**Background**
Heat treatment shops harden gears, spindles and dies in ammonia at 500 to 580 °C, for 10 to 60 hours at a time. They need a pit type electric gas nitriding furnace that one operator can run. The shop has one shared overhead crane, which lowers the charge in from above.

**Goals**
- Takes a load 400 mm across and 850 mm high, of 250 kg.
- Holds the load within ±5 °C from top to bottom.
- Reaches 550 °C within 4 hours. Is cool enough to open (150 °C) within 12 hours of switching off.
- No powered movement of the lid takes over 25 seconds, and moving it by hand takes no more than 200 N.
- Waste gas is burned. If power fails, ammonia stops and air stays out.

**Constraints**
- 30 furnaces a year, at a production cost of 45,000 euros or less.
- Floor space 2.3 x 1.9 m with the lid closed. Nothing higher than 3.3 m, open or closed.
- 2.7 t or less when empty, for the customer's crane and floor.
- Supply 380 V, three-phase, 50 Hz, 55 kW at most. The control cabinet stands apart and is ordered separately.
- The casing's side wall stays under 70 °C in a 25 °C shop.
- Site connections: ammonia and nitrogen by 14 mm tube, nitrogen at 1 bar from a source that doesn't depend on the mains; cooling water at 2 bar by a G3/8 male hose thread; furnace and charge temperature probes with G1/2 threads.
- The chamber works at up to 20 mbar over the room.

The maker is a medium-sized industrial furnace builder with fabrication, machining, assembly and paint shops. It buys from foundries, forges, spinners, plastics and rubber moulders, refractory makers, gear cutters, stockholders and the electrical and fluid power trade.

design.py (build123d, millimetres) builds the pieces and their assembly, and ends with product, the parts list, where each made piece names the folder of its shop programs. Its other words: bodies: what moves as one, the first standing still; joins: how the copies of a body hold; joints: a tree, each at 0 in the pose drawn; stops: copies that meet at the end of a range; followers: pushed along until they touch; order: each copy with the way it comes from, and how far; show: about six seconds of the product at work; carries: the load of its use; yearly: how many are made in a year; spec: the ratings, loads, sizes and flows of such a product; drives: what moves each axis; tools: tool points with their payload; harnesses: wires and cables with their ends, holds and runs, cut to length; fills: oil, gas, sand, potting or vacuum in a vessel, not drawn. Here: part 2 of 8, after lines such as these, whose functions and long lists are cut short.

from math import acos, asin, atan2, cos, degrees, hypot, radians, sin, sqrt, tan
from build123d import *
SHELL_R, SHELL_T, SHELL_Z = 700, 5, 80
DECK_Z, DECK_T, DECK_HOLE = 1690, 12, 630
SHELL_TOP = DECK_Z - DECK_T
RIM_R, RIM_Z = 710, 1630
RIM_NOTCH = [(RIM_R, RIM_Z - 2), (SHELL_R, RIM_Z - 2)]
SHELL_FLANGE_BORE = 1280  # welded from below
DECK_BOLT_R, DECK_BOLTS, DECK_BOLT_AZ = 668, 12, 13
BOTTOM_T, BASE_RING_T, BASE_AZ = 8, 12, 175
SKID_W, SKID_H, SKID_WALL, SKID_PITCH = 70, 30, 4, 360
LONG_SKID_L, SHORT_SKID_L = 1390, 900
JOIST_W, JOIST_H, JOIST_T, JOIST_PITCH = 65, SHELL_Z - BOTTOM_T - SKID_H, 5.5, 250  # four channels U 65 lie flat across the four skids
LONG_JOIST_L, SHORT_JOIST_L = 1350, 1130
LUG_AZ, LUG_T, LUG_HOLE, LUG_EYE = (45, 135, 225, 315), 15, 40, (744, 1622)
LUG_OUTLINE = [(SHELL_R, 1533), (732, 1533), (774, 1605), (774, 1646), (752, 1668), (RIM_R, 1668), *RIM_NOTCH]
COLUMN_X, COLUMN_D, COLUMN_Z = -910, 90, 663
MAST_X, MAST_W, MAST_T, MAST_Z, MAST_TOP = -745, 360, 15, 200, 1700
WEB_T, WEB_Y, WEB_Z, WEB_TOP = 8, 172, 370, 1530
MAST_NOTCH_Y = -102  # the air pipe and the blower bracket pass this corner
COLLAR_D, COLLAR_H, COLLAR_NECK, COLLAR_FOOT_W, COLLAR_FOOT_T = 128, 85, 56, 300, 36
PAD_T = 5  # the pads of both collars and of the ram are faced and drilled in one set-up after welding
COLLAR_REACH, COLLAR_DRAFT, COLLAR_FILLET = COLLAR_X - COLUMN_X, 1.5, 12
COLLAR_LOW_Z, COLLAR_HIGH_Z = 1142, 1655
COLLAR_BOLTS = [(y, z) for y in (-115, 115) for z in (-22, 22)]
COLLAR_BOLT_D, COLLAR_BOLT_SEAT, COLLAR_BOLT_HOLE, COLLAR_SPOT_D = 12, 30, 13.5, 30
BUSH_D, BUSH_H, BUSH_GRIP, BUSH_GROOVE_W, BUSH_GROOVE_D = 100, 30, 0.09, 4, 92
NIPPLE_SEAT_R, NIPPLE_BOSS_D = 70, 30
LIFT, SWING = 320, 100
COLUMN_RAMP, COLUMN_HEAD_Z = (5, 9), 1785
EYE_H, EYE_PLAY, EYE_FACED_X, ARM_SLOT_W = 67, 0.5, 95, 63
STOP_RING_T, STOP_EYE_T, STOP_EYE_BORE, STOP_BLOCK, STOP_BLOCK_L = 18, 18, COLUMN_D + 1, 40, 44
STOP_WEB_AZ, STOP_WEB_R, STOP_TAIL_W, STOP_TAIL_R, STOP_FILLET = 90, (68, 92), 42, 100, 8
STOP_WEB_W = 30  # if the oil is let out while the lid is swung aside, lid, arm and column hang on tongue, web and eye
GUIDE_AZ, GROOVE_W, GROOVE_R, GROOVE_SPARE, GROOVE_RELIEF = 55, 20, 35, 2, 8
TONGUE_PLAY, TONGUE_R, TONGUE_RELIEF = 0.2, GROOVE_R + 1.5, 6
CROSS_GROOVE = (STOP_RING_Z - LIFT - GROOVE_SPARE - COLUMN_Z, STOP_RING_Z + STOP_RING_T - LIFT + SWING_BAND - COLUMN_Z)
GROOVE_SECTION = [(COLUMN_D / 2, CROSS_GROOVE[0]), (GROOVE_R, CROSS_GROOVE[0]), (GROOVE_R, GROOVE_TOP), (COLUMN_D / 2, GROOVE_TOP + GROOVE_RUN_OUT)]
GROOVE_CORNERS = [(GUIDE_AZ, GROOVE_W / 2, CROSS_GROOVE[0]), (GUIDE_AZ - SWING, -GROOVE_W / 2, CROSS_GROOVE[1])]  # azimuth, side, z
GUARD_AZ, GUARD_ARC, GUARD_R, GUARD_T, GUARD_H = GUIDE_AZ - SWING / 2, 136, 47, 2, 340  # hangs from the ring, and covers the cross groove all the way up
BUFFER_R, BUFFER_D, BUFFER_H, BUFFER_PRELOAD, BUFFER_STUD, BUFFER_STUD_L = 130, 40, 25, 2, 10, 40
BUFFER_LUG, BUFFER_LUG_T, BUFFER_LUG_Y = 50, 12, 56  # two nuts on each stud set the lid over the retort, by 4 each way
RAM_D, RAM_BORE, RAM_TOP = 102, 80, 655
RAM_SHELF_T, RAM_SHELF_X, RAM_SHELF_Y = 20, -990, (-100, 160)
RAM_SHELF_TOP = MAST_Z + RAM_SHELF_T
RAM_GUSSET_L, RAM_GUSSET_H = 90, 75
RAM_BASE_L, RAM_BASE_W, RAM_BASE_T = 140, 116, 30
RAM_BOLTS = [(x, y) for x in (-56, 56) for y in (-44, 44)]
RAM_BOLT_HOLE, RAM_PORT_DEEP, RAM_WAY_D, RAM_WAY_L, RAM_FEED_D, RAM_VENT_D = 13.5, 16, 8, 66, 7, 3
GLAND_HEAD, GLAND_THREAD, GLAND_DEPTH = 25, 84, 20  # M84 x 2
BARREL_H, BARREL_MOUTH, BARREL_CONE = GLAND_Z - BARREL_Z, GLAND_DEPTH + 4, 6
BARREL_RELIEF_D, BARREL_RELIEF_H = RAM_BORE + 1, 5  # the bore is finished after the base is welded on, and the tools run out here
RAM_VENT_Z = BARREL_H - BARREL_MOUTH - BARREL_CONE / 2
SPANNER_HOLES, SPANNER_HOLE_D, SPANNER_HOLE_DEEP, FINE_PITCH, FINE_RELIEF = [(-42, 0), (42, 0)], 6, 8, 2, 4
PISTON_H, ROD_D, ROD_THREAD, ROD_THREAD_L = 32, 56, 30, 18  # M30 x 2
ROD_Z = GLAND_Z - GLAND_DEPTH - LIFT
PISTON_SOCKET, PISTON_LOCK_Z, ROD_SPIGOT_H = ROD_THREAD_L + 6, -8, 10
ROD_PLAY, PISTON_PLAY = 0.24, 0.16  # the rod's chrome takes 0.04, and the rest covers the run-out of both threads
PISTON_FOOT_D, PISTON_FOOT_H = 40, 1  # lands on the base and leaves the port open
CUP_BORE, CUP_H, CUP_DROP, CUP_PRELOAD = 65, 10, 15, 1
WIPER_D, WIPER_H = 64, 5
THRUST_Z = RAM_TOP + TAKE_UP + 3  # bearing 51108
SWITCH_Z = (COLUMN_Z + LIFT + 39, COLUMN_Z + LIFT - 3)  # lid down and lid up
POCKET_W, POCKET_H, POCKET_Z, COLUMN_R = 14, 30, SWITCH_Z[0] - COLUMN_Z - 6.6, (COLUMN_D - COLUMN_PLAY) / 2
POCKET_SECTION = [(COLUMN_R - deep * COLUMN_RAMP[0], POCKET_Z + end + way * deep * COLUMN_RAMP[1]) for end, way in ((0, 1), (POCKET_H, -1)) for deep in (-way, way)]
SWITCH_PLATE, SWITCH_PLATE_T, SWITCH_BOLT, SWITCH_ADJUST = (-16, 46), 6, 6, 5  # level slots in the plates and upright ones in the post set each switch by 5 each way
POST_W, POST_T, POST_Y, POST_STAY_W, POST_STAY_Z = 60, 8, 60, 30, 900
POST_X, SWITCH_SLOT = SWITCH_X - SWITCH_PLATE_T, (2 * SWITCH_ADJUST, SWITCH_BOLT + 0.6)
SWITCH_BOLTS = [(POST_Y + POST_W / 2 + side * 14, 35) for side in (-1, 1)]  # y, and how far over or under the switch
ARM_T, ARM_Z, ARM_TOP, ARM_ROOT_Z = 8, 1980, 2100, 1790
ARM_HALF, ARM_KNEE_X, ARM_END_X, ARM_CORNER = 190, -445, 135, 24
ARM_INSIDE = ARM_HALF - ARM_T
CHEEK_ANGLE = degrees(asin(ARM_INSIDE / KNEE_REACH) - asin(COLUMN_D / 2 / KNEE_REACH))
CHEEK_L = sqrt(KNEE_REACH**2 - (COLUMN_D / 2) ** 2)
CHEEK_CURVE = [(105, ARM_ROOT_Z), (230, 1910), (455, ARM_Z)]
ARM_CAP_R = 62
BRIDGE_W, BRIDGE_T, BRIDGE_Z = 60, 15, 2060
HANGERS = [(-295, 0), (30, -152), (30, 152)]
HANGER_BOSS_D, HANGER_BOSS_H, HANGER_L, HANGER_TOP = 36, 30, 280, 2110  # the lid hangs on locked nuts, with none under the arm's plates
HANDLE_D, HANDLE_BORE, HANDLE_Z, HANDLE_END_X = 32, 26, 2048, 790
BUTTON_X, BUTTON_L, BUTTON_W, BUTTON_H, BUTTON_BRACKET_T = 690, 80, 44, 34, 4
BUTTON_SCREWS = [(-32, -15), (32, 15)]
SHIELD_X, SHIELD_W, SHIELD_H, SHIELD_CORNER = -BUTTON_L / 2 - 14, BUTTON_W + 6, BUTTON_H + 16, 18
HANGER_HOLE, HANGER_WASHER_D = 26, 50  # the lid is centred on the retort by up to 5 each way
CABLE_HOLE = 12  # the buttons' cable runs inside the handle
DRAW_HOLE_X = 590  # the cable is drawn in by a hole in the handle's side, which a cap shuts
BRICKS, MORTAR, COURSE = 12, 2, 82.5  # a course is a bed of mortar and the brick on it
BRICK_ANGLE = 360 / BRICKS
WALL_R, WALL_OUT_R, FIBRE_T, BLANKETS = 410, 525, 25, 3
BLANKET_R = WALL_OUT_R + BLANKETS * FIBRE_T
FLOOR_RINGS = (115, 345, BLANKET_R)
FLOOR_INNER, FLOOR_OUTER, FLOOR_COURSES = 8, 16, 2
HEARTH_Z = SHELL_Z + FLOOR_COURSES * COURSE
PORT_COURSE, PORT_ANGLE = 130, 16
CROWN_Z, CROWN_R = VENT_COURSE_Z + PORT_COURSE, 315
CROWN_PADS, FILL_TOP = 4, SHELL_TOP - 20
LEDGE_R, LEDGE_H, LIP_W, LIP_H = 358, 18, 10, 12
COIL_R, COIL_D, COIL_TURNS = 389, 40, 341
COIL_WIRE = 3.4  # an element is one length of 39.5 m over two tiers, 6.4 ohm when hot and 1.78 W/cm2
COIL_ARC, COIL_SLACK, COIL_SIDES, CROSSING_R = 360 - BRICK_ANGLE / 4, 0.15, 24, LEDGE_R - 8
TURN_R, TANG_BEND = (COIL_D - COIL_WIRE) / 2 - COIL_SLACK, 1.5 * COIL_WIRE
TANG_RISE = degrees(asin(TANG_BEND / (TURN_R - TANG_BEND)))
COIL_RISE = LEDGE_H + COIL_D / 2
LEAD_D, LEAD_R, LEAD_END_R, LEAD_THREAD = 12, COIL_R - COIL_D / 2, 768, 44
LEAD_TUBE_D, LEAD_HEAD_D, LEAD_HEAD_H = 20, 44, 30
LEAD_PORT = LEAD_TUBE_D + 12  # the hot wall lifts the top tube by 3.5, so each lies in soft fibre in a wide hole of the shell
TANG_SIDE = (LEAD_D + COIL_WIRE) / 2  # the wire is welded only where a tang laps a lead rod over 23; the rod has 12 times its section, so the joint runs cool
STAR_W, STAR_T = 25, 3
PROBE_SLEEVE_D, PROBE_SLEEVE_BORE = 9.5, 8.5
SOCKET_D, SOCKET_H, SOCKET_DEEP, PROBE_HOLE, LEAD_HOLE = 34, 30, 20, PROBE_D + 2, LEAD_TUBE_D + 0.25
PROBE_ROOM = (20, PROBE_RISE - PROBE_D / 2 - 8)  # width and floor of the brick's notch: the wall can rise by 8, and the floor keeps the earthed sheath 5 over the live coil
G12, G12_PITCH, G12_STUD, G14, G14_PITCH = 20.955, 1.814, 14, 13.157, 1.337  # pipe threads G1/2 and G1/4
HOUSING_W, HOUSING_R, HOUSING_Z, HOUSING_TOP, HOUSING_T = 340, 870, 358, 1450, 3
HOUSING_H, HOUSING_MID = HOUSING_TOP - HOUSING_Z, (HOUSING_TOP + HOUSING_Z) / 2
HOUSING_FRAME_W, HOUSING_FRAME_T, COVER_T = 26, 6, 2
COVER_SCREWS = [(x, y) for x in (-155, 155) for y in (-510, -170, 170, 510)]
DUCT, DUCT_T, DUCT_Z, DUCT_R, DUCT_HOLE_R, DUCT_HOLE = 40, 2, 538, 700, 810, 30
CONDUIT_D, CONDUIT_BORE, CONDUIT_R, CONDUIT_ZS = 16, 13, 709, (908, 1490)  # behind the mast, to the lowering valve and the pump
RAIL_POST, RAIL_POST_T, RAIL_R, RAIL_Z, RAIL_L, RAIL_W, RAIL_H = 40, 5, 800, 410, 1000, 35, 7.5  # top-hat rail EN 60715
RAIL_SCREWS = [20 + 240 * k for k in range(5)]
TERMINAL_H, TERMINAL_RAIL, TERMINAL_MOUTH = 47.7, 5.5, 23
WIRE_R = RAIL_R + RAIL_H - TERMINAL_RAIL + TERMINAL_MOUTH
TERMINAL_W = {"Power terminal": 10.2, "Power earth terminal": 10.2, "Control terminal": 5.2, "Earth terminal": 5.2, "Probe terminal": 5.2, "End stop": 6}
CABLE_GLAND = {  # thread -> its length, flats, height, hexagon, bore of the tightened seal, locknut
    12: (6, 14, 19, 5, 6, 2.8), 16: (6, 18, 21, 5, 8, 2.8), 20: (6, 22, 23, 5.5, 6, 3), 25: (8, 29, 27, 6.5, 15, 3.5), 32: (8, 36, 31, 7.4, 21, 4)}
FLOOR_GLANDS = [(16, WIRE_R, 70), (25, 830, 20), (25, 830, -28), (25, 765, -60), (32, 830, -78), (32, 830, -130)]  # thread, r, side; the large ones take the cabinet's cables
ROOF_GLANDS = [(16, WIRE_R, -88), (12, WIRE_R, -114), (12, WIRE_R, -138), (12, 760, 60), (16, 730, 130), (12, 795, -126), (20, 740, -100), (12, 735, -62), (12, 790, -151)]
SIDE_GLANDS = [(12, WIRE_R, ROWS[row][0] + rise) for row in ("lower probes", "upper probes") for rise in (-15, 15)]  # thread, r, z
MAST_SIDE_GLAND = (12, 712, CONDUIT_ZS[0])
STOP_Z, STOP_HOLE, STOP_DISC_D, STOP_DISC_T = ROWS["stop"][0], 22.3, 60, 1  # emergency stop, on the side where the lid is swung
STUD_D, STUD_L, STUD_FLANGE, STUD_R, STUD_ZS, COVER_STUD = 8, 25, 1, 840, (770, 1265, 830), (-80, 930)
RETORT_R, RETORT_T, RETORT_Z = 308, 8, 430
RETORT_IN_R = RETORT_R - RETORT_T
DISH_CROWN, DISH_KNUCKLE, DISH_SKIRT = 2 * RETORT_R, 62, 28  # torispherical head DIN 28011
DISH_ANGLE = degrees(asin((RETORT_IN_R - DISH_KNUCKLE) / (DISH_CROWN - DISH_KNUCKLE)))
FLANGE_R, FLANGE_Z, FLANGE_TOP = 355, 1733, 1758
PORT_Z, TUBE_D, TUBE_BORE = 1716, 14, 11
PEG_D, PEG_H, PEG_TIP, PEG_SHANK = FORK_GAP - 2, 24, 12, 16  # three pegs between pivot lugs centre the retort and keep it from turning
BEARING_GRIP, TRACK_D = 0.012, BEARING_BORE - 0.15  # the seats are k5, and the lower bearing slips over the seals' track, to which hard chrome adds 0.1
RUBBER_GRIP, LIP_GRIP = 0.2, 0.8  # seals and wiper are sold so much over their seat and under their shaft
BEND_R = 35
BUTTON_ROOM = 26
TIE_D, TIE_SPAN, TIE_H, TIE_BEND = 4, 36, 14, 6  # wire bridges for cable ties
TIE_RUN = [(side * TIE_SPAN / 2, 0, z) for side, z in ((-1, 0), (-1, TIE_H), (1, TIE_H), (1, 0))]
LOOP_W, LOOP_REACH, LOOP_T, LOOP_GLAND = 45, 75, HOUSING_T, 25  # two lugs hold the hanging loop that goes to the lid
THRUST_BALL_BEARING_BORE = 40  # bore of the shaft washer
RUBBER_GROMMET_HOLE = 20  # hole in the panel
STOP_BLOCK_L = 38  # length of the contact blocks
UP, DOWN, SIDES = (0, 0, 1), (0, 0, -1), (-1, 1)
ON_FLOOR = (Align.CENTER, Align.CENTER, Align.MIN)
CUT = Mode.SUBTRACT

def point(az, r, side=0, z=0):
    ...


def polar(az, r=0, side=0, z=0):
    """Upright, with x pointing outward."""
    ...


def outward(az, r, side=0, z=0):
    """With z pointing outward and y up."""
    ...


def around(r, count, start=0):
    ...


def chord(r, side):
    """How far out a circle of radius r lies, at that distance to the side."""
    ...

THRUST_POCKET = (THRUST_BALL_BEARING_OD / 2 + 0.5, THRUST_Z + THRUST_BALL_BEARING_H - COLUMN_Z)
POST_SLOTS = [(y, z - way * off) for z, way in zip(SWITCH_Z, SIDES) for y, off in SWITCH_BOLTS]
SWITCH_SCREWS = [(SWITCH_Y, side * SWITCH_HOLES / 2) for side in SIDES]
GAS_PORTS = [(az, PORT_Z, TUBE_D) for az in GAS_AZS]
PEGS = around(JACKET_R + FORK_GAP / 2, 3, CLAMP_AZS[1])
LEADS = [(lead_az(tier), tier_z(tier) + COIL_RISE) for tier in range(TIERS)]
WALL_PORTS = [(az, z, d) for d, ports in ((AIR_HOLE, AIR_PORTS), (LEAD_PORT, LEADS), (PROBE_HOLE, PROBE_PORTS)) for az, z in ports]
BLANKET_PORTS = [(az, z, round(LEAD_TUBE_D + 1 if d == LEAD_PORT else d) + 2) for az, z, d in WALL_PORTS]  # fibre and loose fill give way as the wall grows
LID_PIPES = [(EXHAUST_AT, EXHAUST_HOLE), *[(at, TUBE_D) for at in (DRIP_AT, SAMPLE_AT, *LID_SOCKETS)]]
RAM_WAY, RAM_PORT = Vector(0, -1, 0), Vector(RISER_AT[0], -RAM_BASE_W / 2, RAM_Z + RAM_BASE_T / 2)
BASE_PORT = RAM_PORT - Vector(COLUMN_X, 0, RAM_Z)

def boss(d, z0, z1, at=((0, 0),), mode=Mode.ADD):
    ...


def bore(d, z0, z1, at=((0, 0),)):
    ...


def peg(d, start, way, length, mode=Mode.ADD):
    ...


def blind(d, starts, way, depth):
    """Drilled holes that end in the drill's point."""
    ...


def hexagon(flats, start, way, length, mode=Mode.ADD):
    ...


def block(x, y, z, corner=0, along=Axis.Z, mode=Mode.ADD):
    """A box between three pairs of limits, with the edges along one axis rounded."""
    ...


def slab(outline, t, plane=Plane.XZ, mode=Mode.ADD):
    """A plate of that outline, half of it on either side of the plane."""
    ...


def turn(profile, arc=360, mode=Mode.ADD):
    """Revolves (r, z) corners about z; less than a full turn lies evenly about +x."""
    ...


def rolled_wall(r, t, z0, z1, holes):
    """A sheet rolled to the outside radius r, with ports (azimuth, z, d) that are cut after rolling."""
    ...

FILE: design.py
def cable_entry(entry, d, room, seal=8):
    """A unit's own gland, and the room between it and the terminals."""
    mouth, way, _, gland, reach = entry
    peg(d, mouth, way, gland)
    peg(seal, mouth, way, reach, CUT)
    peg(room, Vector(mouth) + Vector(way) * (gland + 4), way, reach - gland - 4, CUT)


def screw_head(at, way):
    """The slotted pan head of one of a unit's own screws."""
    at, way = Vector(at), Vector(way)
    peg(7, at - way, way, 3.5)
    with Locations(Plane(origin=at + way * 2.5, z_dir=way)):
        Box(8, 1, 2, mode=CUT)


def lid_ports(z0, z1, play=0):
    for at, d in LID_PIPES:
        bore(d + play, z0, z1, [at])


def fit_to_shell():
    bore(2 * SHELL_R, -DECK_Z, DECK_Z)


# Plain shapes that several pieces share

def ring(d, hole, h):
    with BuildPart() as part:
        boss(d, 0, h)
        if hole:
            bore(hole, 0, h)
    return part.part


def flat(length, width, t):
    with BuildPart() as part:
        Box(length, width, t, align=ON_FLOOR)
    return part.part


def plate(outline, t, holes=()):
    """Stands in the xz plane; holes are (x, z, d)."""
    with BuildPart() as part:
        slab(outline, t)
        for x, z, d in holes:
            peg(d, (x, -t, z), (0, 1, 0), 2 * t, CUT)
    return part.part


def turned(profile):
    with BuildPart() as part:
        turn(profile)
    return part.part


def bent(corners, d=TUBE_D, hole=TUBE_BORE, radius=BEND_R):
    """Tube or rod through the corners, bent to one radius."""
    corners = [Vector(c) for c in corners]
    with BuildPart() as part:
        with BuildLine() as path:
            last = corners[0]
            for before, corner, after in zip(corners, corners[1:], corners[2:]):
                a, b = (corner - before).normalized(), (after - corner).normalized()
                leg = radius * (b - a).length / (b + a).length
                Line(last, corner - a * leg)
                last = corner + b * leg
                TangentArc(corner - a * leg, last, tangent=a)
            Line(last, corners[-1])
        with BuildSketch(Plane(origin=corners[0], z_dir=corners[1] - corners[0])) as section:
            Circle(d / 2)
            if hole:
                Circle(hole / 2, mode=CUT)
        sweep(section.sketch, path.wire())
    return part.part


def box_tube(w, h, wall, x0, x1):
    with BuildPart() as part:
        with BuildSketch(Plane.YZ.offset(x0)):
            RectangleRounded(w, h, 2 * wall)
            RectangleRounded(w - 2 * wall, h - 2 * wall, wall, mode=CUT)
        extrude(amount=x1 - x0)
    return part.part


# Base and casing

def skid(length):
    return box_tube(SKID_W, SKID_H, SKID_WALL, -length / 2, length / 2)


def make_long_skid():
    return skid(LONG_SKID_L)


def make_short_skid():
    return skid(SHORT_SKID_L)


def joist(length):
    """A channel along x, with its back on z = 0 and its toes up."""
    with BuildPart() as part:
        with BuildSketch(Plane.YZ):
            Rectangle(JOIST_W, JOIST_H, align=(Align.CENTER, Align.MIN))
            with Locations((0, JOIST_T)):
                Rectangle(JOIST_W - 2 * JOIST_T, JOIST_H, align=(Align.CENTER, Align.MIN), mode=CUT)
        extrude(amount=length / 2, both=True)
    return part.part


def make_long_joist():
    return joist(LONG_JOIST_L)


def make_short_joist():
    return joist(SHORT_JOIST_L)


def make_base_ring():
    return ring(2 * (SHELL_R + BASE_RING_T), 2 * SHELL_R, SHELL_Z - SKID_H)


def make_bottom_plate():
    return ring(2 * SHELL_R, 0, BOTTOM_T)


def make_shell():
    with BuildPart() as shell:
        rolled_wall(SHELL_R, SHELL_T, SHELL_Z, SHELL_TOP, WALL_PORTS)
    return shell.part


def make_rim():
    return ring(2 * RIM_R, 2 * SHELL_R, SHELL_TOP - RIM_Z)


def make_shell_flange():
    with BuildPart() as flange:
        boss(2 * (SHELL_R - SHELL_T), 0, DECK_T)
        bore(SHELL_FLANGE_BORE, 0, DECK_T)
        bore(12, 0, DECK_T, around(DECK_BOLT_R, DECK_BOLTS, DECK_BOLT_AZ))  # M12
    return flange.part


def make_top_plate():
    with BuildPart() as deck:
        boss(2 * RIM_R, 0, DECK_T)
        bore(DECK_HOLE, 0, DECK_T)
        bore(14, 0, DECK_T, around(DECK_BOLT_R, DECK_BOLTS, DECK_BOLT_AZ))
        bore(PEG_SHANK + 0.3, 0, DECK_T, PEGS)
    return deck.part


def make_retort_peg():
    r, shank, end = PEG_D / 2, PEG_SHANK / 2, 4 - DECK_T  # ends short, for a plug weld from below
    return turned([(0, end), (shank - 1, end), (shank, end + 1), (shank, 0), (r, 0), (r, PEG_H / 2), (PEG_TIP / 2, PEG_H), (0, PEG_H)])


def make_lifting_lug():
    with BuildPart() as lug:
        slab(LUG_OUTLINE, LUG_T)
        fillet([e for e in lug.edges().filter_by(Axis.Y) if e.center().X > RIM_R + 1], 20)
        peg(LUG_HOLE, (LUG_EYE[0], -LUG_T, LUG_EYE[1]), (0, 1, 0), 2 * LUG_T, CUT)
    return lug.part


def make_probe_socket():
    with BuildPart() as socket:
        boss(SOCKET_D, 0, SOCKET_H)
        bore(PROBE_SLEEVE_D, 0, SOCKET_H)
        bore(G12, SOCKET_H - SOCKET_DEEP, SOCKET_H)  # G1/2 port
    return socket.part


# Terminal housing

def housing_side(glands, *holes):
    start = chord(SHELL_R, HOUSING_W / 2 - HOUSING_T)
    outline = [(start, HOUSING_Z), (HOUSING_R, HOUSING_Z), (HOUSING_R, HOUSING_TOP), (start, HOUSING_TOP)]
    return plate(outline, HOUSING_T, [*[(r, z, d + 0.3) for d, r, z in glands], *holes])


def make_housing_side():
    return housing_side(SIDE_GLANDS, (WIRE_R, STOP_Z, STOP_HOLE))


def make_housing_mast_side():
    return housing_side([MAST_SIDE_GLAND], (DUCT_HOLE_R, DUCT_Z, RUBBER_GROMMET_HOLE))


def housing_end(glands):
    half = HOUSING_W / 2 - HOUSING_T
    with BuildPart() as end:
        block((WALL_OUT_R, HOUSING_R), (-half, half), (0, HOUSING_T))
        fit_to_shell()
        for d, r, side in glands:
            bore(d + 0.3, 0, HOUSING_T, [(r, side)])
    return end.part


def make_housing_end():
    return housing_end(FLOOR_GLANDS)


def make_housing_roof():
    return housing_end(ROOF_GLANDS)


def make_housing_frame():
    with BuildPart() as frame:
        Box(HOUSING_W, HOUSING_H, HOUSING_FRAME_T, align=ON_FLOOR)
        Box(HOUSING_W - 2 * HOUSING_FRAME_W, HOUSING_H - 2 * HOUSING_FRAME_W, HOUSING_FRAME_T, align=ON_FLOOR, mode=CUT)
        bore(6, 0, HOUSING_FRAME_T, COVER_SCREWS)  # M6
    return frame.part


def make_housing_cover():
    with BuildPart() as cover:
        with BuildSketch():
            RectangleRounded(HOUSING_W, HOUSING_H, 3)
            with Locations(*COVER_SCREWS):
                Circle(3.5, mode=CUT)
            with GridLocations(1, HOUSING_H - 160, 1, 2), GridLocations(1, 14, 1, 5):
                SlotOverall(90, 5, mode=CUT)  # vents between the two rows of terminals
        extrude(amount=COVER_T)
    return cover.part


def make_cable_duct():
    tube = box_tube(DUCT, DUCT, DUCT_T, DUCT_R, HOUSING_R)
    with BuildPart() as duct:
        add(tube)
        peg(DUCT_HOLE, (DUCT_HOLE_R, 0, 0), (0, -1, 0), DUCT, CUT)  # clears the grommet in the housing's wall
    return duct.part


def make_conduit():
    return ring(CONDUIT_D, CONDUIT_BORE, 2 * WEB_Y + WEB_T)


def make_conduit_bush(d=CONDUIT_BORE):
    r, hole = d / 2, d / 2 - 1
    return turned([(hole, -8), (r - 0.4, -8), (r + 0.04, -7), (r + 0.04, 0), (r + 2, 0), (r + 2, 1.5), (r + 1.5, 2), (r, 2), (hole, 1)])


def make_rail_post():
    """Along x, at the heights that it has in the housing; the rail lies on its +z face."""
    tube = box_tube(RAIL_POST, RAIL_POST, RAIL_POST_T, HOUSING_Z + HOUSING_T, HOUSING_TOP - HOUSING_T)
    with BuildPart() as post:
        add(tube)
        bore(5, 0, RAIL_POST, [(RAIL_Z + along, 0) for along in RAIL_SCREWS])  # M5
    return post.part


def make_terminal_rail():
    with BuildPart() as rail:
        block((0, RAIL_L), (-13.5, 13.5), (0, RAIL_H))
        block((0, RAIL_L), (-RAIL_W / 2, RAIL_W / 2), (RAIL_H - 1, RAIL_H))
        block((0, RAIL_L), (-12.5, 12.5), (1, RAIL_H), mode=CUT)
        bore(5.3, 0, 1, [(along, 0) for along in RAIL_SCREWS])
    return rail.part


def rail_foot(width, height):
    """The lips that take a 35 x 7.5 rail along x."""
    Box(width, TERMINAL_H, height, align=ON_FLOOR)
    Box(width, RAIL_W - 3, TERMINAL_RAIL, align=ON_FLOOR, mode=CUT)
    block((-width, width), (-RAIL_W / 2 - 0.1, RAIL_W / 2 + 0.1), (TERMINAL_RAIL - 1.2, TERMINAL_RAIL), mode=CUT)


def make_terminal(kind):
    width = TERMINAL_W[kind]
    with BuildPart() as terminal:
        rail_foot(width, 37)
        block((-width / 2, width / 2), (-16.7, 16.7), (37, 47.5))
        with Locations(*[(0, side * TERMINAL_H / 2, TERMINAL_MOUTH) for side in (-1, 1)]):
            Box(0.7 * width, 16, 8, mode=CUT)
        bore(0.7 * width, 39, 47.5, [(0, -10), (0, 10)])  # down to the clamping screws
    return terminal.part


def make_end_stop():
    with BuildPart() as stop:
        rail_foot(TERMINAL_W["End stop"], 32)
        bore(4, 24, 32)
    return stop.part


def make_cable_gland(d, cable_d=0):
    thread_l, flats, h, hexagon_h, hole, _ = CABLE_GLAND[d]
    with BuildPart() as gland:
        boss(0.96 * flats, hexagon_h + 1, h)
        fillet(gland.edges().sort_by(Axis.Z)[-1], 0.16 * flats)
        boss(d, -thread_l, hexagon_h + 1)
        hexagon(flats, (0, 0, 0), UP, hexagon_h)
        hexagon(flats, (0, 0, hexagon_h + 1), UP, 0.64 * h - hexagon_h - 1)
        bore(cable_d or hole, -thread_l, h)
    return gland.part


def make_gland_nut(d):
    _, flats, *_, h = CABLE_GLAND[d]
    with BuildPart() as nut:
        hexagon(flats + 1, (0, 0, 0), DOWN, h)
        bore(d, -h, 0)
    return nut.part


def make_weld_stud(d, length):
    with BuildPart() as stud:
        boss(d, 0, length)
        chamfer(stud.edges().sort_by(Axis.Z)[-1], 0.75)
        boss(d + 1, 0, STUD_FLANGE)
    return stud.part


def make_tie_bridge():
    return bent(TIE_RUN, TIE_D, 0, TIE_BEND)


def make_loop_lug():
    with BuildPart() as lug:
        with BuildSketch():
            Circle(LOOP_W / 2)
            Rectangle(LOOP_REACH, LOOP_W, align=(Align.MAX, Align.CENTER))
            Circle((LOOP_GLAND + 0.3) / 2, mode=CUT)
        extrude(amount=LOOP_T)
    return lug.part


# Mast, collars and column

def make_mast_plate():
    half = MAST_W / 2
    with BuildPart() as mast:
        with BuildSketch(Plane.YZ):
            Polygon((MAST_NOTCH_Y, MAST_Z), (half, MAST_Z), (half, MAST_TOP), (-half, MAST_TOP), (-half, WEB_Z), (MAST_NOTCH_Y, WEB_Z), align=None)
            with Locations((0, COLLAR_LOW_Z), (0, COLLAR_HIGH_Z)), Locations(*COLLAR_BOLTS):
                Circle(COLLAR_BOLT_D / 2, mode=CUT)
        extrude(amount=MAST_T)
    return mast.part


def make_mast_web():
    back, front = chord(SHELL_R, WEB_Y - WEB_T / 2), -MAST_X - MAST_T
    return plate([(back, WEB_Z), (front, WEB_Z), (front, WEB_TOP), (back, WEB_TOP)], WEB_T, [(CONDUIT_R, z, CONDUIT_D + 0.2) for z in CONDUIT_ZS])


def make_mast_rib():
    front = -MAST_X - MAST_T
    deep, half = CONDUIT_R + CONDUIT_D / 2 + 1, CONDUIT_D
    notches = [corner for z in reversed(CONDUIT_ZS) for corner in ((SHELL_R, z + half), (deep, z + half), (deep, z - half), (SHELL_R, z - half))]
    return plate([(SHELL_R, MAST_Z), (front, MAST_Z), (front, SHELL_TOP), (RIM_R, SHELL_TOP), *RIM_NOTCH, *notches], MAST_T)


def make_ram_shelf():
    with BuildPart() as shelf:
        block((RAM_SHELF_X - COLUMN_X, MAST_X - COLUMN_X), RAM_SHELF_Y, (0, RAM_SHELF_T))
        bore(12, 0, RAM_SHELF_T, RAM_BOLTS)  # M12
    return shelf.part


def pad(length, width, hole, places):
    with BuildPart() as part:
        Box(length, width, PAD_T, align=ON_FLOOR)
        bore(hole, 0, PAD_T, places)
    return part.part


def make_collar_pad():
    return pad(COLLAR_FOOT_W, COLLAR_H, COLLAR_BOLT_HOLE, COLLAR_BOLTS)


def make_ram_pad():
    return pad(RAM_BASE_L, RAM_BASE_W, RAM_BOLT_HOLE, RAM_BOLTS)


def make_buffer_lug():
    """About the buffer's stud, which comes in by the open slot from below."""
    top, slot = STOP_BLOCK / 2, BUFFER_STUD + 1
    with BuildPart() as lug:
        with BuildSketch(Plane.XZ):
            with Locations((-BUFFER_LUG / 2, top)):
                Rectangle(MAST_X - COLUMN_X - BUFFER_R + BUFFER_LUG / 2, BUFFER_LUG, align=(Align.MIN, Align.MAX))
            fillet(vertices().group_by(Axis.X)[0], STOP_FILLET)
            with Locations((0, -BUFFER_LUG / 2)):
                SlotCenterToCenter(BUFFER_LUG, slot, rotation=90, mode=CUT)
        extrude(amount=BUFFER_LUG_T / 2, both=True)
    return lug.part


def make_swing_buffer():
    with BuildPart() as buffer:
        boss(BUFFER_D, 0, BUFFER_H)
        fillet(buffer.edges().sort_by(Axis.Z)[-1], 3)
        boss(BUFFER_STUD, -BUFFER_STUD_L, 0)
    return buffer.part


def stop_outline(arm=0):
    """As large as the collar's eye, with a tail for the web and an arm toward the mast."""
    Circle(COLLAR_D / 2)
    Rectangle(STOP_TAIL_R, STOP_TAIL_W, STOP_WEB_AZ, align=(Align.MIN, Align.CENTER))
    if arm:
        Rectangle(arm, STOP_BLOCK, align=(Align.MIN, Align.CENTER))
    fillet([v for v in vertices() if abs(v.Y) > 1 and v.X < BUFFER_R], STOP_FILLET)


def make_stop_ring():
    half = (GROOVE_W - TONGUE_PLAY) / 2
    with BuildPart() as part:
        with BuildSketch():
            stop_outline(BUFFER_R + STOP_BLOCK_L / 2)
            Circle(COLUMN_D / 2, mode=CUT)
            with Locations(polar(GUIDE_AZ, TONGUE_R)):
                Rectangle(COLUMN_D / 2 - TONGUE_R + 1, 2 * half, align=(Align.MIN, Align.CENTER))
            with Locations(*[polar(GUIDE_AZ, COLUMN_D / 2 - 1, side * (half + TONGUE_RELIEF / 2 - 0.5)) for side in SIDES]):
                Circle(TONGUE_RELIEF / 2, mode=CUT)
        extrude(amount=STOP_RING_T)
    return part.part


def make_stop_eye():
    with BuildPart() as eye:
        with BuildSketch():
            stop_outline()
            Circle(STOP_EYE_BORE / 2, mode=CUT)
        extrude(amount=STOP_EYE_T)
    return eye.part


def make_stop_web():
    return plate(oblong(*STOP_WEB_R, EYE_H + EYE_PLAY), STOP_WEB_W)


def make_stop_block():
    return flat(STOP_BLOCK_L, STOP_BLOCK, STOP_BLOCK)


def make_groove_guard():
    with BuildPart() as guard:
        turn(oblong(GUARD_R, GUARD_R + GUARD_T, GUARD_H), GUARD_ARC)
    return guard.part


def make_ram_gusset():
    return plate([(0, 0), (0, RAM_GUSSET_H), (-10, RAM_GUSSET_H), (-RAM_GUSSET_L, 8), (-RAM_GUSSET_L, 0)], WEB_T)


def make_switch_post():
    top = SWITCH_Z[0] + SWITCH_PLATE[1] + 2 * SWITCH_ADJUST
    with BuildPart() as post:
        with BuildSketch(Plane.YZ):
            with Locations((POST_Y, RAM_SHELF_TOP)):
                Rectangle(POST_W, top - RAM_SHELF_TOP, align=Align.MIN)
            with Locations(*POST_SLOTS):
                SlotCenterToCenter(*SWITCH_SLOT, rotation=90, mode=CUT)
        extrude(amount=-POST_T)
    return post.part


def make_switch_stay():
    return flat(MAST_X - POST_X, POST_STAY_W, POST_T)


def make_switch_plate():
    low, high = SWITCH_PLATE
    with BuildPart() as part:
        with BuildSketch():
            with Locations((POST_Y, low)):
                RectangleRounded(POST_W, high - low, 3, align=Align.MIN)
            with Locations(*SWITCH_BOLTS):
                SlotCenterToCenter(*SWITCH_SLOT, mode=CUT)
        extrude(amount=SWITCH_PLATE_T / 2, both=True)
        bore(4, -SWITCH_PLATE_T, SWITCH_PLATE_T, SWITCH_SCREWS)  # M4
    return part.part


def collar_casting(stock=0):
    """Both collars come off one pattern, parted at z = 0; stock is left on the faces that are machined."""
    half, back, face = COLLAR_H / 2, COLLAR_REACH + stock, COLLAR_REACH - COLLAR_FOOT_T
    seat, lean = NIPPLE_SEAT_R + stock, half * tan(radians(COLLAR_DRAFT)) if stock else 0
    with BuildPart() as casting:
        with BuildSketch() as plan:
            Circle(COLLAR_D / 2)
            Rectangle(back, COLLAR_NECK, align=(Align.MIN, Align.CENTER))
            with Locations((face, 0)):
                Rectangle(COLLAR_FOOT_T + stock + 2, COLLAR_FOOT_W, align=(Align.MIN, Align.CENTER))
            fillet([v for v in plan.vertices() if 0 < v.X < back], COLLAR_FILLET)
        extrude(amount=half, taper=COLLAR_DRAFT)
        with BuildSketch(Plane.XZ) as waist:
            Polygon((COLLAR_D / 2 + 2, half), (face - 12, half - 15), (face - 2, half), align=None)
            fillet(waist.vertices().sort_by(Axis.X)[1], COLLAR_FILLET)
        extrude(amount=COLLAR_D / 2, both=True, mode=CUT)
        with Locations(outward(180, BUSH_D / 2 - 5)):
            Cone(NIPPLE_BOSS_D / 2 + 4, NIPPLE_BOSS_D / 2, NIPPLE_SEAT_R + 9 - BUSH_D / 2, 180, align=None)
        fillet([edge for edge in casting.edges(Select.NEW) if edge.center().Z > 1], 2.5)
        slab([(seat, 0), (seat + 10, 0), (seat + 10, half), (seat - lean, half)], NIPPLE_BOSS_D + 4, Plane.XZ.rotated((0, 0, 180)), CUT)
        mirror(about=Plane.XY)
        if not stock:
            block((back, back + 2), (-COLLAR_FOOT_W, COLLAR_FOOT_W), (-half, half), mode=CUT)
    return casting.part


def collar(faced):
    casting = collar_casting()
    with BuildPart() as part:
        add(casting)
        bore(BUSH_D, -COLLAR_H / 2, COLLAR_H / 2)
        peg(6, (0, 0, 0), (-1, 0, 0), NIPPLE_SEAT_R, CUT)  # M6: the nipple fills the room between the two bushes with grease
        if faced:  # for the stop ring and its arm
            for z in ((EYE_H / 2, COLLAR_H), (-COLLAR_H, -EYE_H / 2)):
                block((-COLLAR_D, EYE_FACED_X), (-COLLAR_D, COLLAR_D), z, mode=CUT)
            block((0, COLLAR_REACH), (-ARM_SLOT_W / 2, ARM_SLOT_W / 2), (-COLLAR_H, -EYE_H / 2), mode=CUT)
        for y, z in COLLAR_BOLTS:
            peg(COLLAR_BOLT_HOLE, (COLLAR_REACH, y, z), (-1, 0, 0), COLLAR_FOOT_T, CUT)
            peg(COLLAR_SPOT_D, (COLLAR_REACH - COLLAR_BOLT_SEAT, y, z), (-1, 0, 0), COLLAR_FOOT_T, CUT)
    return part.part


def make_upper_collar():
    return collar(faced=False)


def make_lower_collar():
    return collar(faced=True)


def make_collar_bush():
    r, out = COLUMN_D / 2, (BUSH_D + BUSH_GRIP) / 2
    low, high = (BUSH_H - BUSH_GROOVE_W) / 2, (BUSH_H + BUSH_GROOVE_W) / 2
    grease_groove = [(r, high), (BUSH_GROOVE_D / 2, high), (BUSH_GROOVE_D / 2, low), (r, low)]
    return turned([(r + 1.5, 0), (out - 1, 0), (out, 2), (out, BUSH_H - 2), (out - 1, BUSH_H), (r + 1.5, BUSH_H), (r, BUSH_H - 2), *grease_groove, (r, 2)])


def make_column():
    r, h, (low, high) = COLUMN_R, ARM_TOP - COLUMN_Z, CROSS_GROOVE
    (pocket, seat), head = THRUST_POCKET, COLUMN_HEAD_Z - COLUMN_Z
    with BuildPart() as column:
        turn([(0, seat), (pocket, seat), (pocket, 0), (r - COLUMN_RAMP[0], 0), (r, COLUMN_RAMP[1]),
              (r, head), (COLUMN_D / 2, head), (COLUMN_D / 2, h), (0, h)])  # the ramp works the lid up switch
        slab(GROOVE_SECTION, GROOVE_W, Plane.XZ.rotated((0, 0, GUIDE_AZ)), CUT)  # keeps the lid over the retort as it rises
        with BuildSketch(Plane.XZ.rotated((0, 0, GUIDE_AZ - SWING))):
            with Locations((GROOVE_R + 0.5, low)):
                Rectangle(GROOVE_W, high - low, align=Align.MIN)
        revolve(axis=Axis.Z, revolution_arc=SWING, mode=CUT)  # lets it swing once it is up
        slab(oblong(GROOVE_R, COLUMN_D / 2, high), GROOVE_W, Plane.XZ.rotated((0, 0, GUIDE_AZ - SWING)), CUT)  # lets the tongue in
        for az, side, z in GROOVE_CORNERS:
            blind(GROOVE_RELIEF, [point(az, COLUMN_D / 2, side, z)], point(az, -1), COLUMN_D / 2 - GROOVE_R + 1)
        slab(POCKET_SECTION, POCKET_W, Plane.YZ, CUT)
    return column.part


# Ram

def make_ram_base():
    with BuildPart() as base:
        block((-RAM_BASE_L / 2, RAM_BASE_L / 2), (-RAM_BASE_W / 2, RAM_BASE_W / 2), (0, RAM_BASE_T), 10)
        bore(RAM_BOLT_HOLE, 0, RAM_BASE_T, RAM_BOLTS)
        peg(G14, BASE_PORT, -RAM_WAY, RAM_PORT_DEEP, CUT)  # G1/4 port
        peg(RAM_WAY_D, BASE_PORT, -RAM_WAY, RAM_WAY_L, CUT)
        bore(RAM_FEED_D, BASE_PORT.Z, RAM_BASE_T, [(BASE_PORT.X, 0)])
    return base.part

BARREL_BORE = [(GLAND_THREAD / 2, BARREL_H), (GLAND_THREAD / 2, BARREL_H - BARREL_MOUTH), (RAM_BORE / 2, BARREL_H - BARREL_MOUTH - BARREL_CONE),
               (RAM_BORE / 2, BARREL_RELIEF_H), (BARREL_RELIEF_D / 2, BARREL_RELIEF_H - 1), (BARREL_RELIEF_D / 2, 0)]


def make_ram_barrel():
    with BuildPart() as barrel:
        turn([(RAM_D / 2, 0), (RAM_D / 2, BARREL_H), *BARREL_BORE])  # the cone leads the cup seal in
        peg(RAM_VENT_D, (0, 0, RAM_VENT_Z), (1, 0, 0), RAM_D, CUT)  # vents the room over the piston
    return barrel.part


def make_ram_gland():
    r = GLAND_THREAD / 2
    with BuildPart() as gland:
        boss(RAM_D, 0, GLAND_HEAD)
        chamfer(gland.edges().sort_by(Axis.Z)[-1], 2)
        turn([(ROD_D / 2, 0), (r - 1.5, 0), (r - 1.5, -FINE_RELIEF), (r, -FINE_RELIEF), (r, 1.5 - GLAND_DEPTH), (r - 1.5, -GLAND_DEPTH), (ROD_D / 2 + 1, -GLAND_DEPTH), (ROD_D / 2, 2 - GLAND_DEPTH)])
        bore(ROD_D, 0, GLAND_HEAD)
        bore(WIPER_D, GLAND_HEAD - WIPER_H, GLAND_HEAD)
        blind(SPANNER_HOLE_D, [(*at, GLAND_HEAD) for at in SPANNER_HOLES], DOWN, SPANNER_HOLE_DEEP)  # for a pin spanner
    return gland.part


def make_piston():
    r, groove, floor = (RAM_BORE - PISTON_PLAY) / 2, CUP_BORE / 2, -CUP_DROP - CUP_H - 1
    face = PISTON_FOOT_H - PISTON_H
    with BuildPart() as piston:
        turn([(0, 0), (r - 1, 0), (r, -1), (r, -CUP_DROP), (groove, -CUP_DROP), (groove, floor), (r, floor), (r, face + 1), (r - 1, face), (0, face)])
        boss(PISTON_FOOT_D, -PISTON_H, face)
        bore(ROD_THREAD, -PISTON_SOCKET, 0)
        peg(6, (0, 0, PISTON_LOCK_Z), (1, 0, 0), RAM_BORE, CUT)  # M6: a set screw locks the rod
    return piston.part


def piston_rod_outline():
    r, h, stud, spigot = (ROD_D - ROD_PLAY) / 2, THRUST_Z - ROD_Z, ROD_THREAD / 2, (THRUST_BALL_BEARING_BORE + BEARING_GRIP) / 2
    return [(0, -ROD_THREAD_L), (stud - 1.5, -ROD_THREAD_L), (stud, 1.5 - ROD_THREAD_L), (stud, -FINE_RELIEF), (stud - 1.5, -FINE_RELIEF), (stud - 1.5, 0), (r, 0), (r, h - 3), (r - 1, h),
            (spigot, h), (spigot, h + ROD_SPIGOT_H - 1), (spigot - 1, h + ROD_SPIGOT_H), (0, h + ROD_SPIGOT_H)]


def make_piston_rod():
    return turned(piston_rod_outline())


def make_piston_seal():
    inner, outer = CUP_BORE / 2, RAM_BORE / 2
    middle = (inner + outer) / 2
    return turned([(inner, 0), (outer - 0.3, 0), (outer + CUP_PRELOAD, 2 - CUP_H), (outer - 1, -CUP_H), (middle + 1.5, -CUP_H), (middle, -CUP_H / 2), (middle - 1.5, -CUP_H), (inner, -CUP_H)])


def make_wiper():
    return ring(WIPER_D + RUBBER_GRIP, ROD_D - LIP_GRIP, WIPER_H)


# Arm and handle

def make_arm_cheek():
    with BuildPart() as cheek:
        with BuildSketch(Plane.XZ):
            with BuildLine():
                Polyline(CHEEK_CURVE[2], (CHEEK_L, ARM_Z), (CHEEK_L, ARM_TOP), (0, ARM_TOP), (0, ARM_ROOT_Z), CHEEK_CURVE[0])
                ThreePointArc(*CHEEK_CURVE)
            make_face()
        extrude(amount=ARM_T / 2, both=True)
    return cheek.part


def make_arm_yoke():
    with BuildPart() as yoke:
        block((COLUMN_X, ARM_END_X), (-ARM_HALF, ARM_HALF), (ARM_Z, ARM_TOP), ARM_CORNER)
        block((COLUMN_X, ARM_END_X - ARM_T), (-ARM_INSIDE, ARM_INSIDE), (ARM_Z, ARM_TOP), ARM_CORNER - ARM_T, mode=CUT)
        block((COLUMN_X, ARM_KNEE_X), (-ARM_HALF, ARM_HALF), (ARM_Z, ARM_TOP), mode=CUT)
        peg(CABLE_HOLE, (0, 0, HANDLE_Z), (1, 0, 0), ARM_END_X, CUT)
    return yoke.part


def make_arm_bulkhead():
    return flat(ARM_T, 2 * ARM_INSIDE, ARM_TOP - ARM_Z)


def make_arm_top():
    start = point(90 + CHEEK_ANGLE, ARM_CAP_R)
    reach, half = ARM_KNEE_X + ARM_T - COLUMN_X, ARM_HALF + 10
    with BuildPart() as top:
        with BuildSketch():
            with BuildLine():
                Polyline((start.X, -start.Y), (reach, -half), (reach, half), (start.X, start.Y))
                ThreePointArc((start.X, start.Y), (-ARM_CAP_R, 0), (start.X, -start.Y))
            make_face()
        extrude(amount=ARM_T)
    return top.part


def hanger_plate(length):
    with BuildPart() as part:
        Box(BRIDGE_W, length, BRIDGE_T, align=ON_FLOOR)
        bore(HANGER_HOLE, 0, BRIDGE_T)
    return part.part


def make_hanger_bridge():
    return hanger_plate(2 * ARM_INSIDE)


def make_hanger_lug():
    return hanger_plate(2 * (ARM_INSIDE - HANGERS[2][1]))


def make_hanger_boss():
    return ring(HANGER_BOSS_D, 16, HANGER_BOSS_H)  # M16


def make_handle():
    with BuildPart() as handle:
        boss(HANDLE_D, 0, HANDLE_END_X - ARM_END_X)
        bore(HANDLE_BORE, 0, HANDLE_END_X)
        peg(CABLE_HOLE, (0, 0, BUTTON_X - ARM_END_X), (0, 1, 0), HANDLE_D, CUT)
        peg(CABLE_HOLE, (0, 0, DRAW_HOLE_X - ARM_END_X), (-1, 0, 0), HANDLE_D, CUT)
    return handle.part


def make_handle_cap():
    with BuildPart() as cap:
        boss(CABLE_HOLE + 3, 0, 1.5)
        fillet(cap.edges().sort_by(Axis.Z)[-1], 1)
        boss(CABLE_HOLE + 0.08, -4.5, 0)
    return cap.part


def make_handle_plug():
    with BuildPart() as plug:
        boss(HANDLE_D, 0, 8)
        fillet(plug.edges().sort_by(Axis.Z)[-1], 6)
        boss(HANDLE_BORE + 0.08, -14, 0)
    return plug.part


def make_button_bracket():
    t, back, half = BUTTON_BRACKET_T, SHIELD_X, SHIELD_W / 2
    with BuildPart() as bracket:
        block((back, BUTTON_L), (-half, half), (0, BUTTON_L), 2 * t, Axis.Y)
        block((back + t, 2 * BUTTON_L), (-half, half), (t, 2 * BUTTON_L), t, Axis.Y, CUT)
        block((back, BUTTON_L / 2), (-half, half), (-BUTTON_L, SHIELD_H), SHIELD_CORNER, Axis.X, Mode.INTERSECT)  # the upstand shields the box from the lid's heat
        bore(4, 0, t, BUTTON_SCREWS)  # M4
        bore(CABLE_HOLE, 0, t)
    return bracket.part


def make_button_box():
    with BuildPart() as box:
        block((-BUTTON_L / 2, BUTTON_L / 2), (-BUTTON_W / 2, BUTTON_W / 2), (0, BUTTON_H), 5)
        boss(20, BUTTON_H, BUTTON_H + 5, [(-15, 0), (15, 0)])
        hexagon(22, (BUTTON_L / 2, 0, BUTTON_H / 2), (1, 0, 0), 8)
        peg(18, (BUTTON_L / 2, 0, BUTTON_H / 2), (1, 0, 0), 22)
        block((-25, 25), (-19, 19), (3, BUTTON_ROOM), mode=CUT)
        bore(CABLE_HOLE, 0, 3)
        bore(4.5, 0, BUTTON_H, BUTTON_SCREWS)
        bore(8, BUTTON_H - 3, BUTTON_H, BUTTON_SCREWS)
    return box.part


# Lining

def brick(profile, angle=BRICK_ANGLE, hole=None):
    """A radial brick, with its bed of mortar off the underside and half a joint off each end; hole is (d, z)."""
    with BuildPart() as part:
        turn([(r, max(z, MORTAR)) for r, z in profile], angle)
        apex, edge = MORTAR / 2 / sin(radians(angle / 2)), point(angle / 2, 2 * SHELL_R)
        slab([(apex, 0), (apex + edge.X, -edge.Y), (apex + edge.X, edge.Y)], 4 * PORT_COURSE, Plane.XY, Mode.INTERSECT)
        if hole:
            peg(hole[0], (0, 0, hole[1]), (1, 0, 0), SHELL_R, CUT)
    return part.part


def oblong(r0, r1, h):
    return [(r0, 0), (r1, 0), (r1, h), (r0, h)]


SHELF_PROFILE = [(LEDGE_R, 0), (WALL_OUT_R, 0), (WALL_OUT_R, COURSE), (WALL_R, COURSE), (WALL_R, LEDGE_H),
                 (LEDGE_R + LIP_W, LEDGE_H), (LEDGE_R + LIP_W, LEDGE_H + LIP_H), (LEDGE_R, LEDGE_H + LIP_H)]
SHELF_STEPS = [(CROWN_R, WALL_R, LEDGE_H + LIP_H), (LEDGE_R + LIP_W, WALL_R, LEDGE_H)]  # from radius, to radius, floor


def make_floor_bed():
    return ring(2 * BLANKET_R, 0, MORTAR)


def make_wall_bed():
    return ring(2 * WALL_OUT_R, 2 * WALL_R, MORTAR)


def make_floor_tile():
    with BuildPart() as tile:
        boss(2 * (FLOOR_RINGS[0] - MORTAR), MORTAR, COURSE)
    return tile.part


def make_inner_floor_brick():
    return brick(oblong(FLOOR_RINGS[0], FLOOR_RINGS[1] - MORTAR, COURSE), 360 / FLOOR_INNER)


def make_outer_floor_brick():
    return brick(oblong(FLOOR_RINGS[1], FLOOR_RINGS[2], COURSE), 360 / FLOOR_OUTER)


def make_wall_brick():
    return brick(oblong(WALL_R, WALL_OUT_R, PORT_COURSE))


def make_closer_brick():
    return brick(oblong(WALL_R, WALL_OUT_R, PORT_COURSE), BRICK_ANGLE - PORT_ANGLE)


def make_shelf_brick():
    return brick(SHELF_PROFILE)


def make_lead_brick():
    return brick(SHELF_PROFILE, hole=(LEAD_HOLE, COIL_RISE))


def make_probe_brick():
    (width, floor), shelf = PROBE_ROOM, make_shelf_brick()
    with BuildPart() as part:
        add(shelf)
        block((LEDGE_R, SHELL_R), (-width / 2, width / 2), (floor, COURSE), mode=CUT)
    return part.part


def make_crown_brick():
    return brick(oblong(CROWN_R, WALL_OUT_R, COURSE))


def make_crown_pad():
    return ring(2 * WALL_OUT_R - 2, 2 * CROWN_R, FIBRE_T)


def blanket(layer):
    with BuildPart() as part:
        rolled_wall(WALL_OUT_R + layer * FIBRE_T, FIBRE_T, HEARTH_Z, SHELL_TOP, BLANKET_PORTS)
    return part.part


def make_fibre_blanket():
    return blanket(1)


def make_middle_blanket():
    return blanket(2)


def make_outer_blanket():
    return blanket(BLANKETS)


def make_probe_sleeve():
    """Keeps the backfill in while a thermocouple is changed."""
    return ring(PROBE_SLEEVE_D, PROBE_SLEEVE_BORE, SHELL_R + SOCKET_H - SOCKET_DEEP - WALL_OUT_R - MORTAR)


def make_backfill():
    with BuildPart() as fill:
        boss(2 * (SHELL_R - SHELL_T) - 1, SHELL_Z, FILL_TOP)
        chamfer(fill.edges().sort_by(Axis.Z)[0], 2 * SHELL_T)  # lies on the shell's inner weld
        bore(2 * BLANKET_R + 1, SHELL_Z, FILL_TOP)
        for az, z, d in BLANKET_PORTS:
            peg(d, point(az, WALL_OUT_R, 0, z), point(az, 1), SHELL_R, CUT)
        for az, z in LEADS:
            peg(LEAD_PORT + 1, point(az, SHELL_R, 0, z), point(az, -1), FIBRE_T + 0.5, CUT)
    return fill.part


# Heaters

def make_heater_coil():
    """One spiral of FeCrAl wire round two tiers, with a tang across each end; it is drawn as the room that its turns and legs fill"""
    clear, past = (degrees(asin(width / 2 / LEAD_R)) for width in (LEAD_D, COIL_WIRE + 1))
    across = chord(TURN_R - TANG_BEND, TANG_BEND)
    with BuildPart() as tang:
        with BuildLine(Plane.XZ):
            Line((TURN_R, 0), (-across, 0))
            CenterArc((-across, TANG_BEND), TANG_BEND, -90, -90 - TANG_RISE)
        with BuildSketch(Plane.YZ.offset(TURN_R)):
            Rectangle(COIL_WIRE, COIL_WIRE)
        sweep()
    with BuildPart() as tier:
        with BuildSketch(Plane.XZ.rotated((0, 0, clear))):
            with Locations((COIL_R, 0)):
                RegularPolygon(COIL_D / 2, COIL_SIDES)
                RegularPolygon(COIL_D / 2 - COIL_WIRE - 2 * COIL_SLACK, COIL_SIDES, mode=CUT)
        revolve(axis=Axis.Z, revolution_arc=COIL_ARC - clear + past)
        with Locations(polar(0, COIL_R, TANG_SIDE)):
            add(tang.part)
    with BuildPart() as coil:
        with BuildLine(Plane.XZ):
            FilletPolyline((COIL_R + across, 0), (CROSSING_R, 0), (CROSSING_R, COURSE), (COIL_R + across, COURSE), radius=2 * TANG_BEND)
            for z, way in ((0, -1), (COURSE, 1)):
                CenterArc((COIL_R + across, z + way * TANG_BEND), TANG_BEND, -90 * way, way * (90 + TANG_RISE))
        with BuildSketch(Plane.YZ.offset(COIL_R)):
            Rectangle(COIL_WIRE, COIL_WIRE)
        sweep()  # the wire itself crosses the ledge between the tiers
        with Locations(polar(COIL_ARC) * Rot(180, 0, 0), polar(-COIL_ARC, z=COURSE)):
            add(tier.part)
    return coil.part


def make_lead_rod():
    with BuildPart() as rod:
        boss(LEAD_D, 0, LEAD_END_R - LEAD_R)
        chamfer(rod.edges().filter_by(GeomType.CIRCLE), 1)
    return rod.part


def make_lead_tube():
    r, nose = LEAD_D / 2 + 0.5, WALL_R + 2 - SHELL_R
    return turned([(r, nose), (LEAD_TUBE_D / 2, nose), (LEAD_TUBE_D / 2, 0), (LEAD_HEAD_D / 2, 0), (LEAD_HEAD_D / 2, LEAD_HEAD_H - 3), (LEAD_HEAD_D / 2 - 3, LEAD_HEAD_H), (r, LEAD_HEAD_H)])


def make_lead_packing():
    return ring(LEAD_PORT, LEAD_TUBE_D, FIBRE_T)


def make_star_bar():
    with BuildPart() as bar:
        Box(STAR_W, 4 * COURSE + 30, STAR_T, align=ON_FLOOR)
        bore(LEAD_D + 1, 0, STAR_T, [(0, 2 * COURSE * k) for k in (-1, 0, 1)])
    return bar.part


# Retort

def make_retort_tube():
    with BuildPart() as tube:
        rolled_wall(RETORT_R, RETORT_T, RETORT_Z, FLANGE_TOP, GAS_PORTS)
    return tube.part


def dish_line(wall=0):
    """The head's section from the axis to the rim, so far out from its inside."""
    knuckle = (RETORT_IN_R - DISH_KNUCKLE, -DISH_SKIRT)
    with BuildLine() as line:
        CenterArc((0, chord(DISH_CROWN - DISH_KNUCKLE, knuckle[0]) - DISH_SKIRT), DISH_CROWN + wall, -90, DISH_ANGLE)
        CenterArc(knuckle, DISH_KNUCKLE + wall, DISH_ANGLE - 90, 90 - DISH_ANGLE)
        Line((RETORT_IN_R + wall, -DISH_SKIRT), (RETORT_IN_R + wall, 0))
    return line.wire()


def make_retort_dish():
    inside, outside = dish_line(), dish_line(RETORT_T)
    with BuildPart() as dish:
        with BuildSketch(Plane.XZ):
            with BuildLine():
                add([inside, outside])
                for end in (0, 1):
                    Line(inside @ end, outside @ end)
            make_face()
        revolve(axis=Axis.Z)
    return dish.part
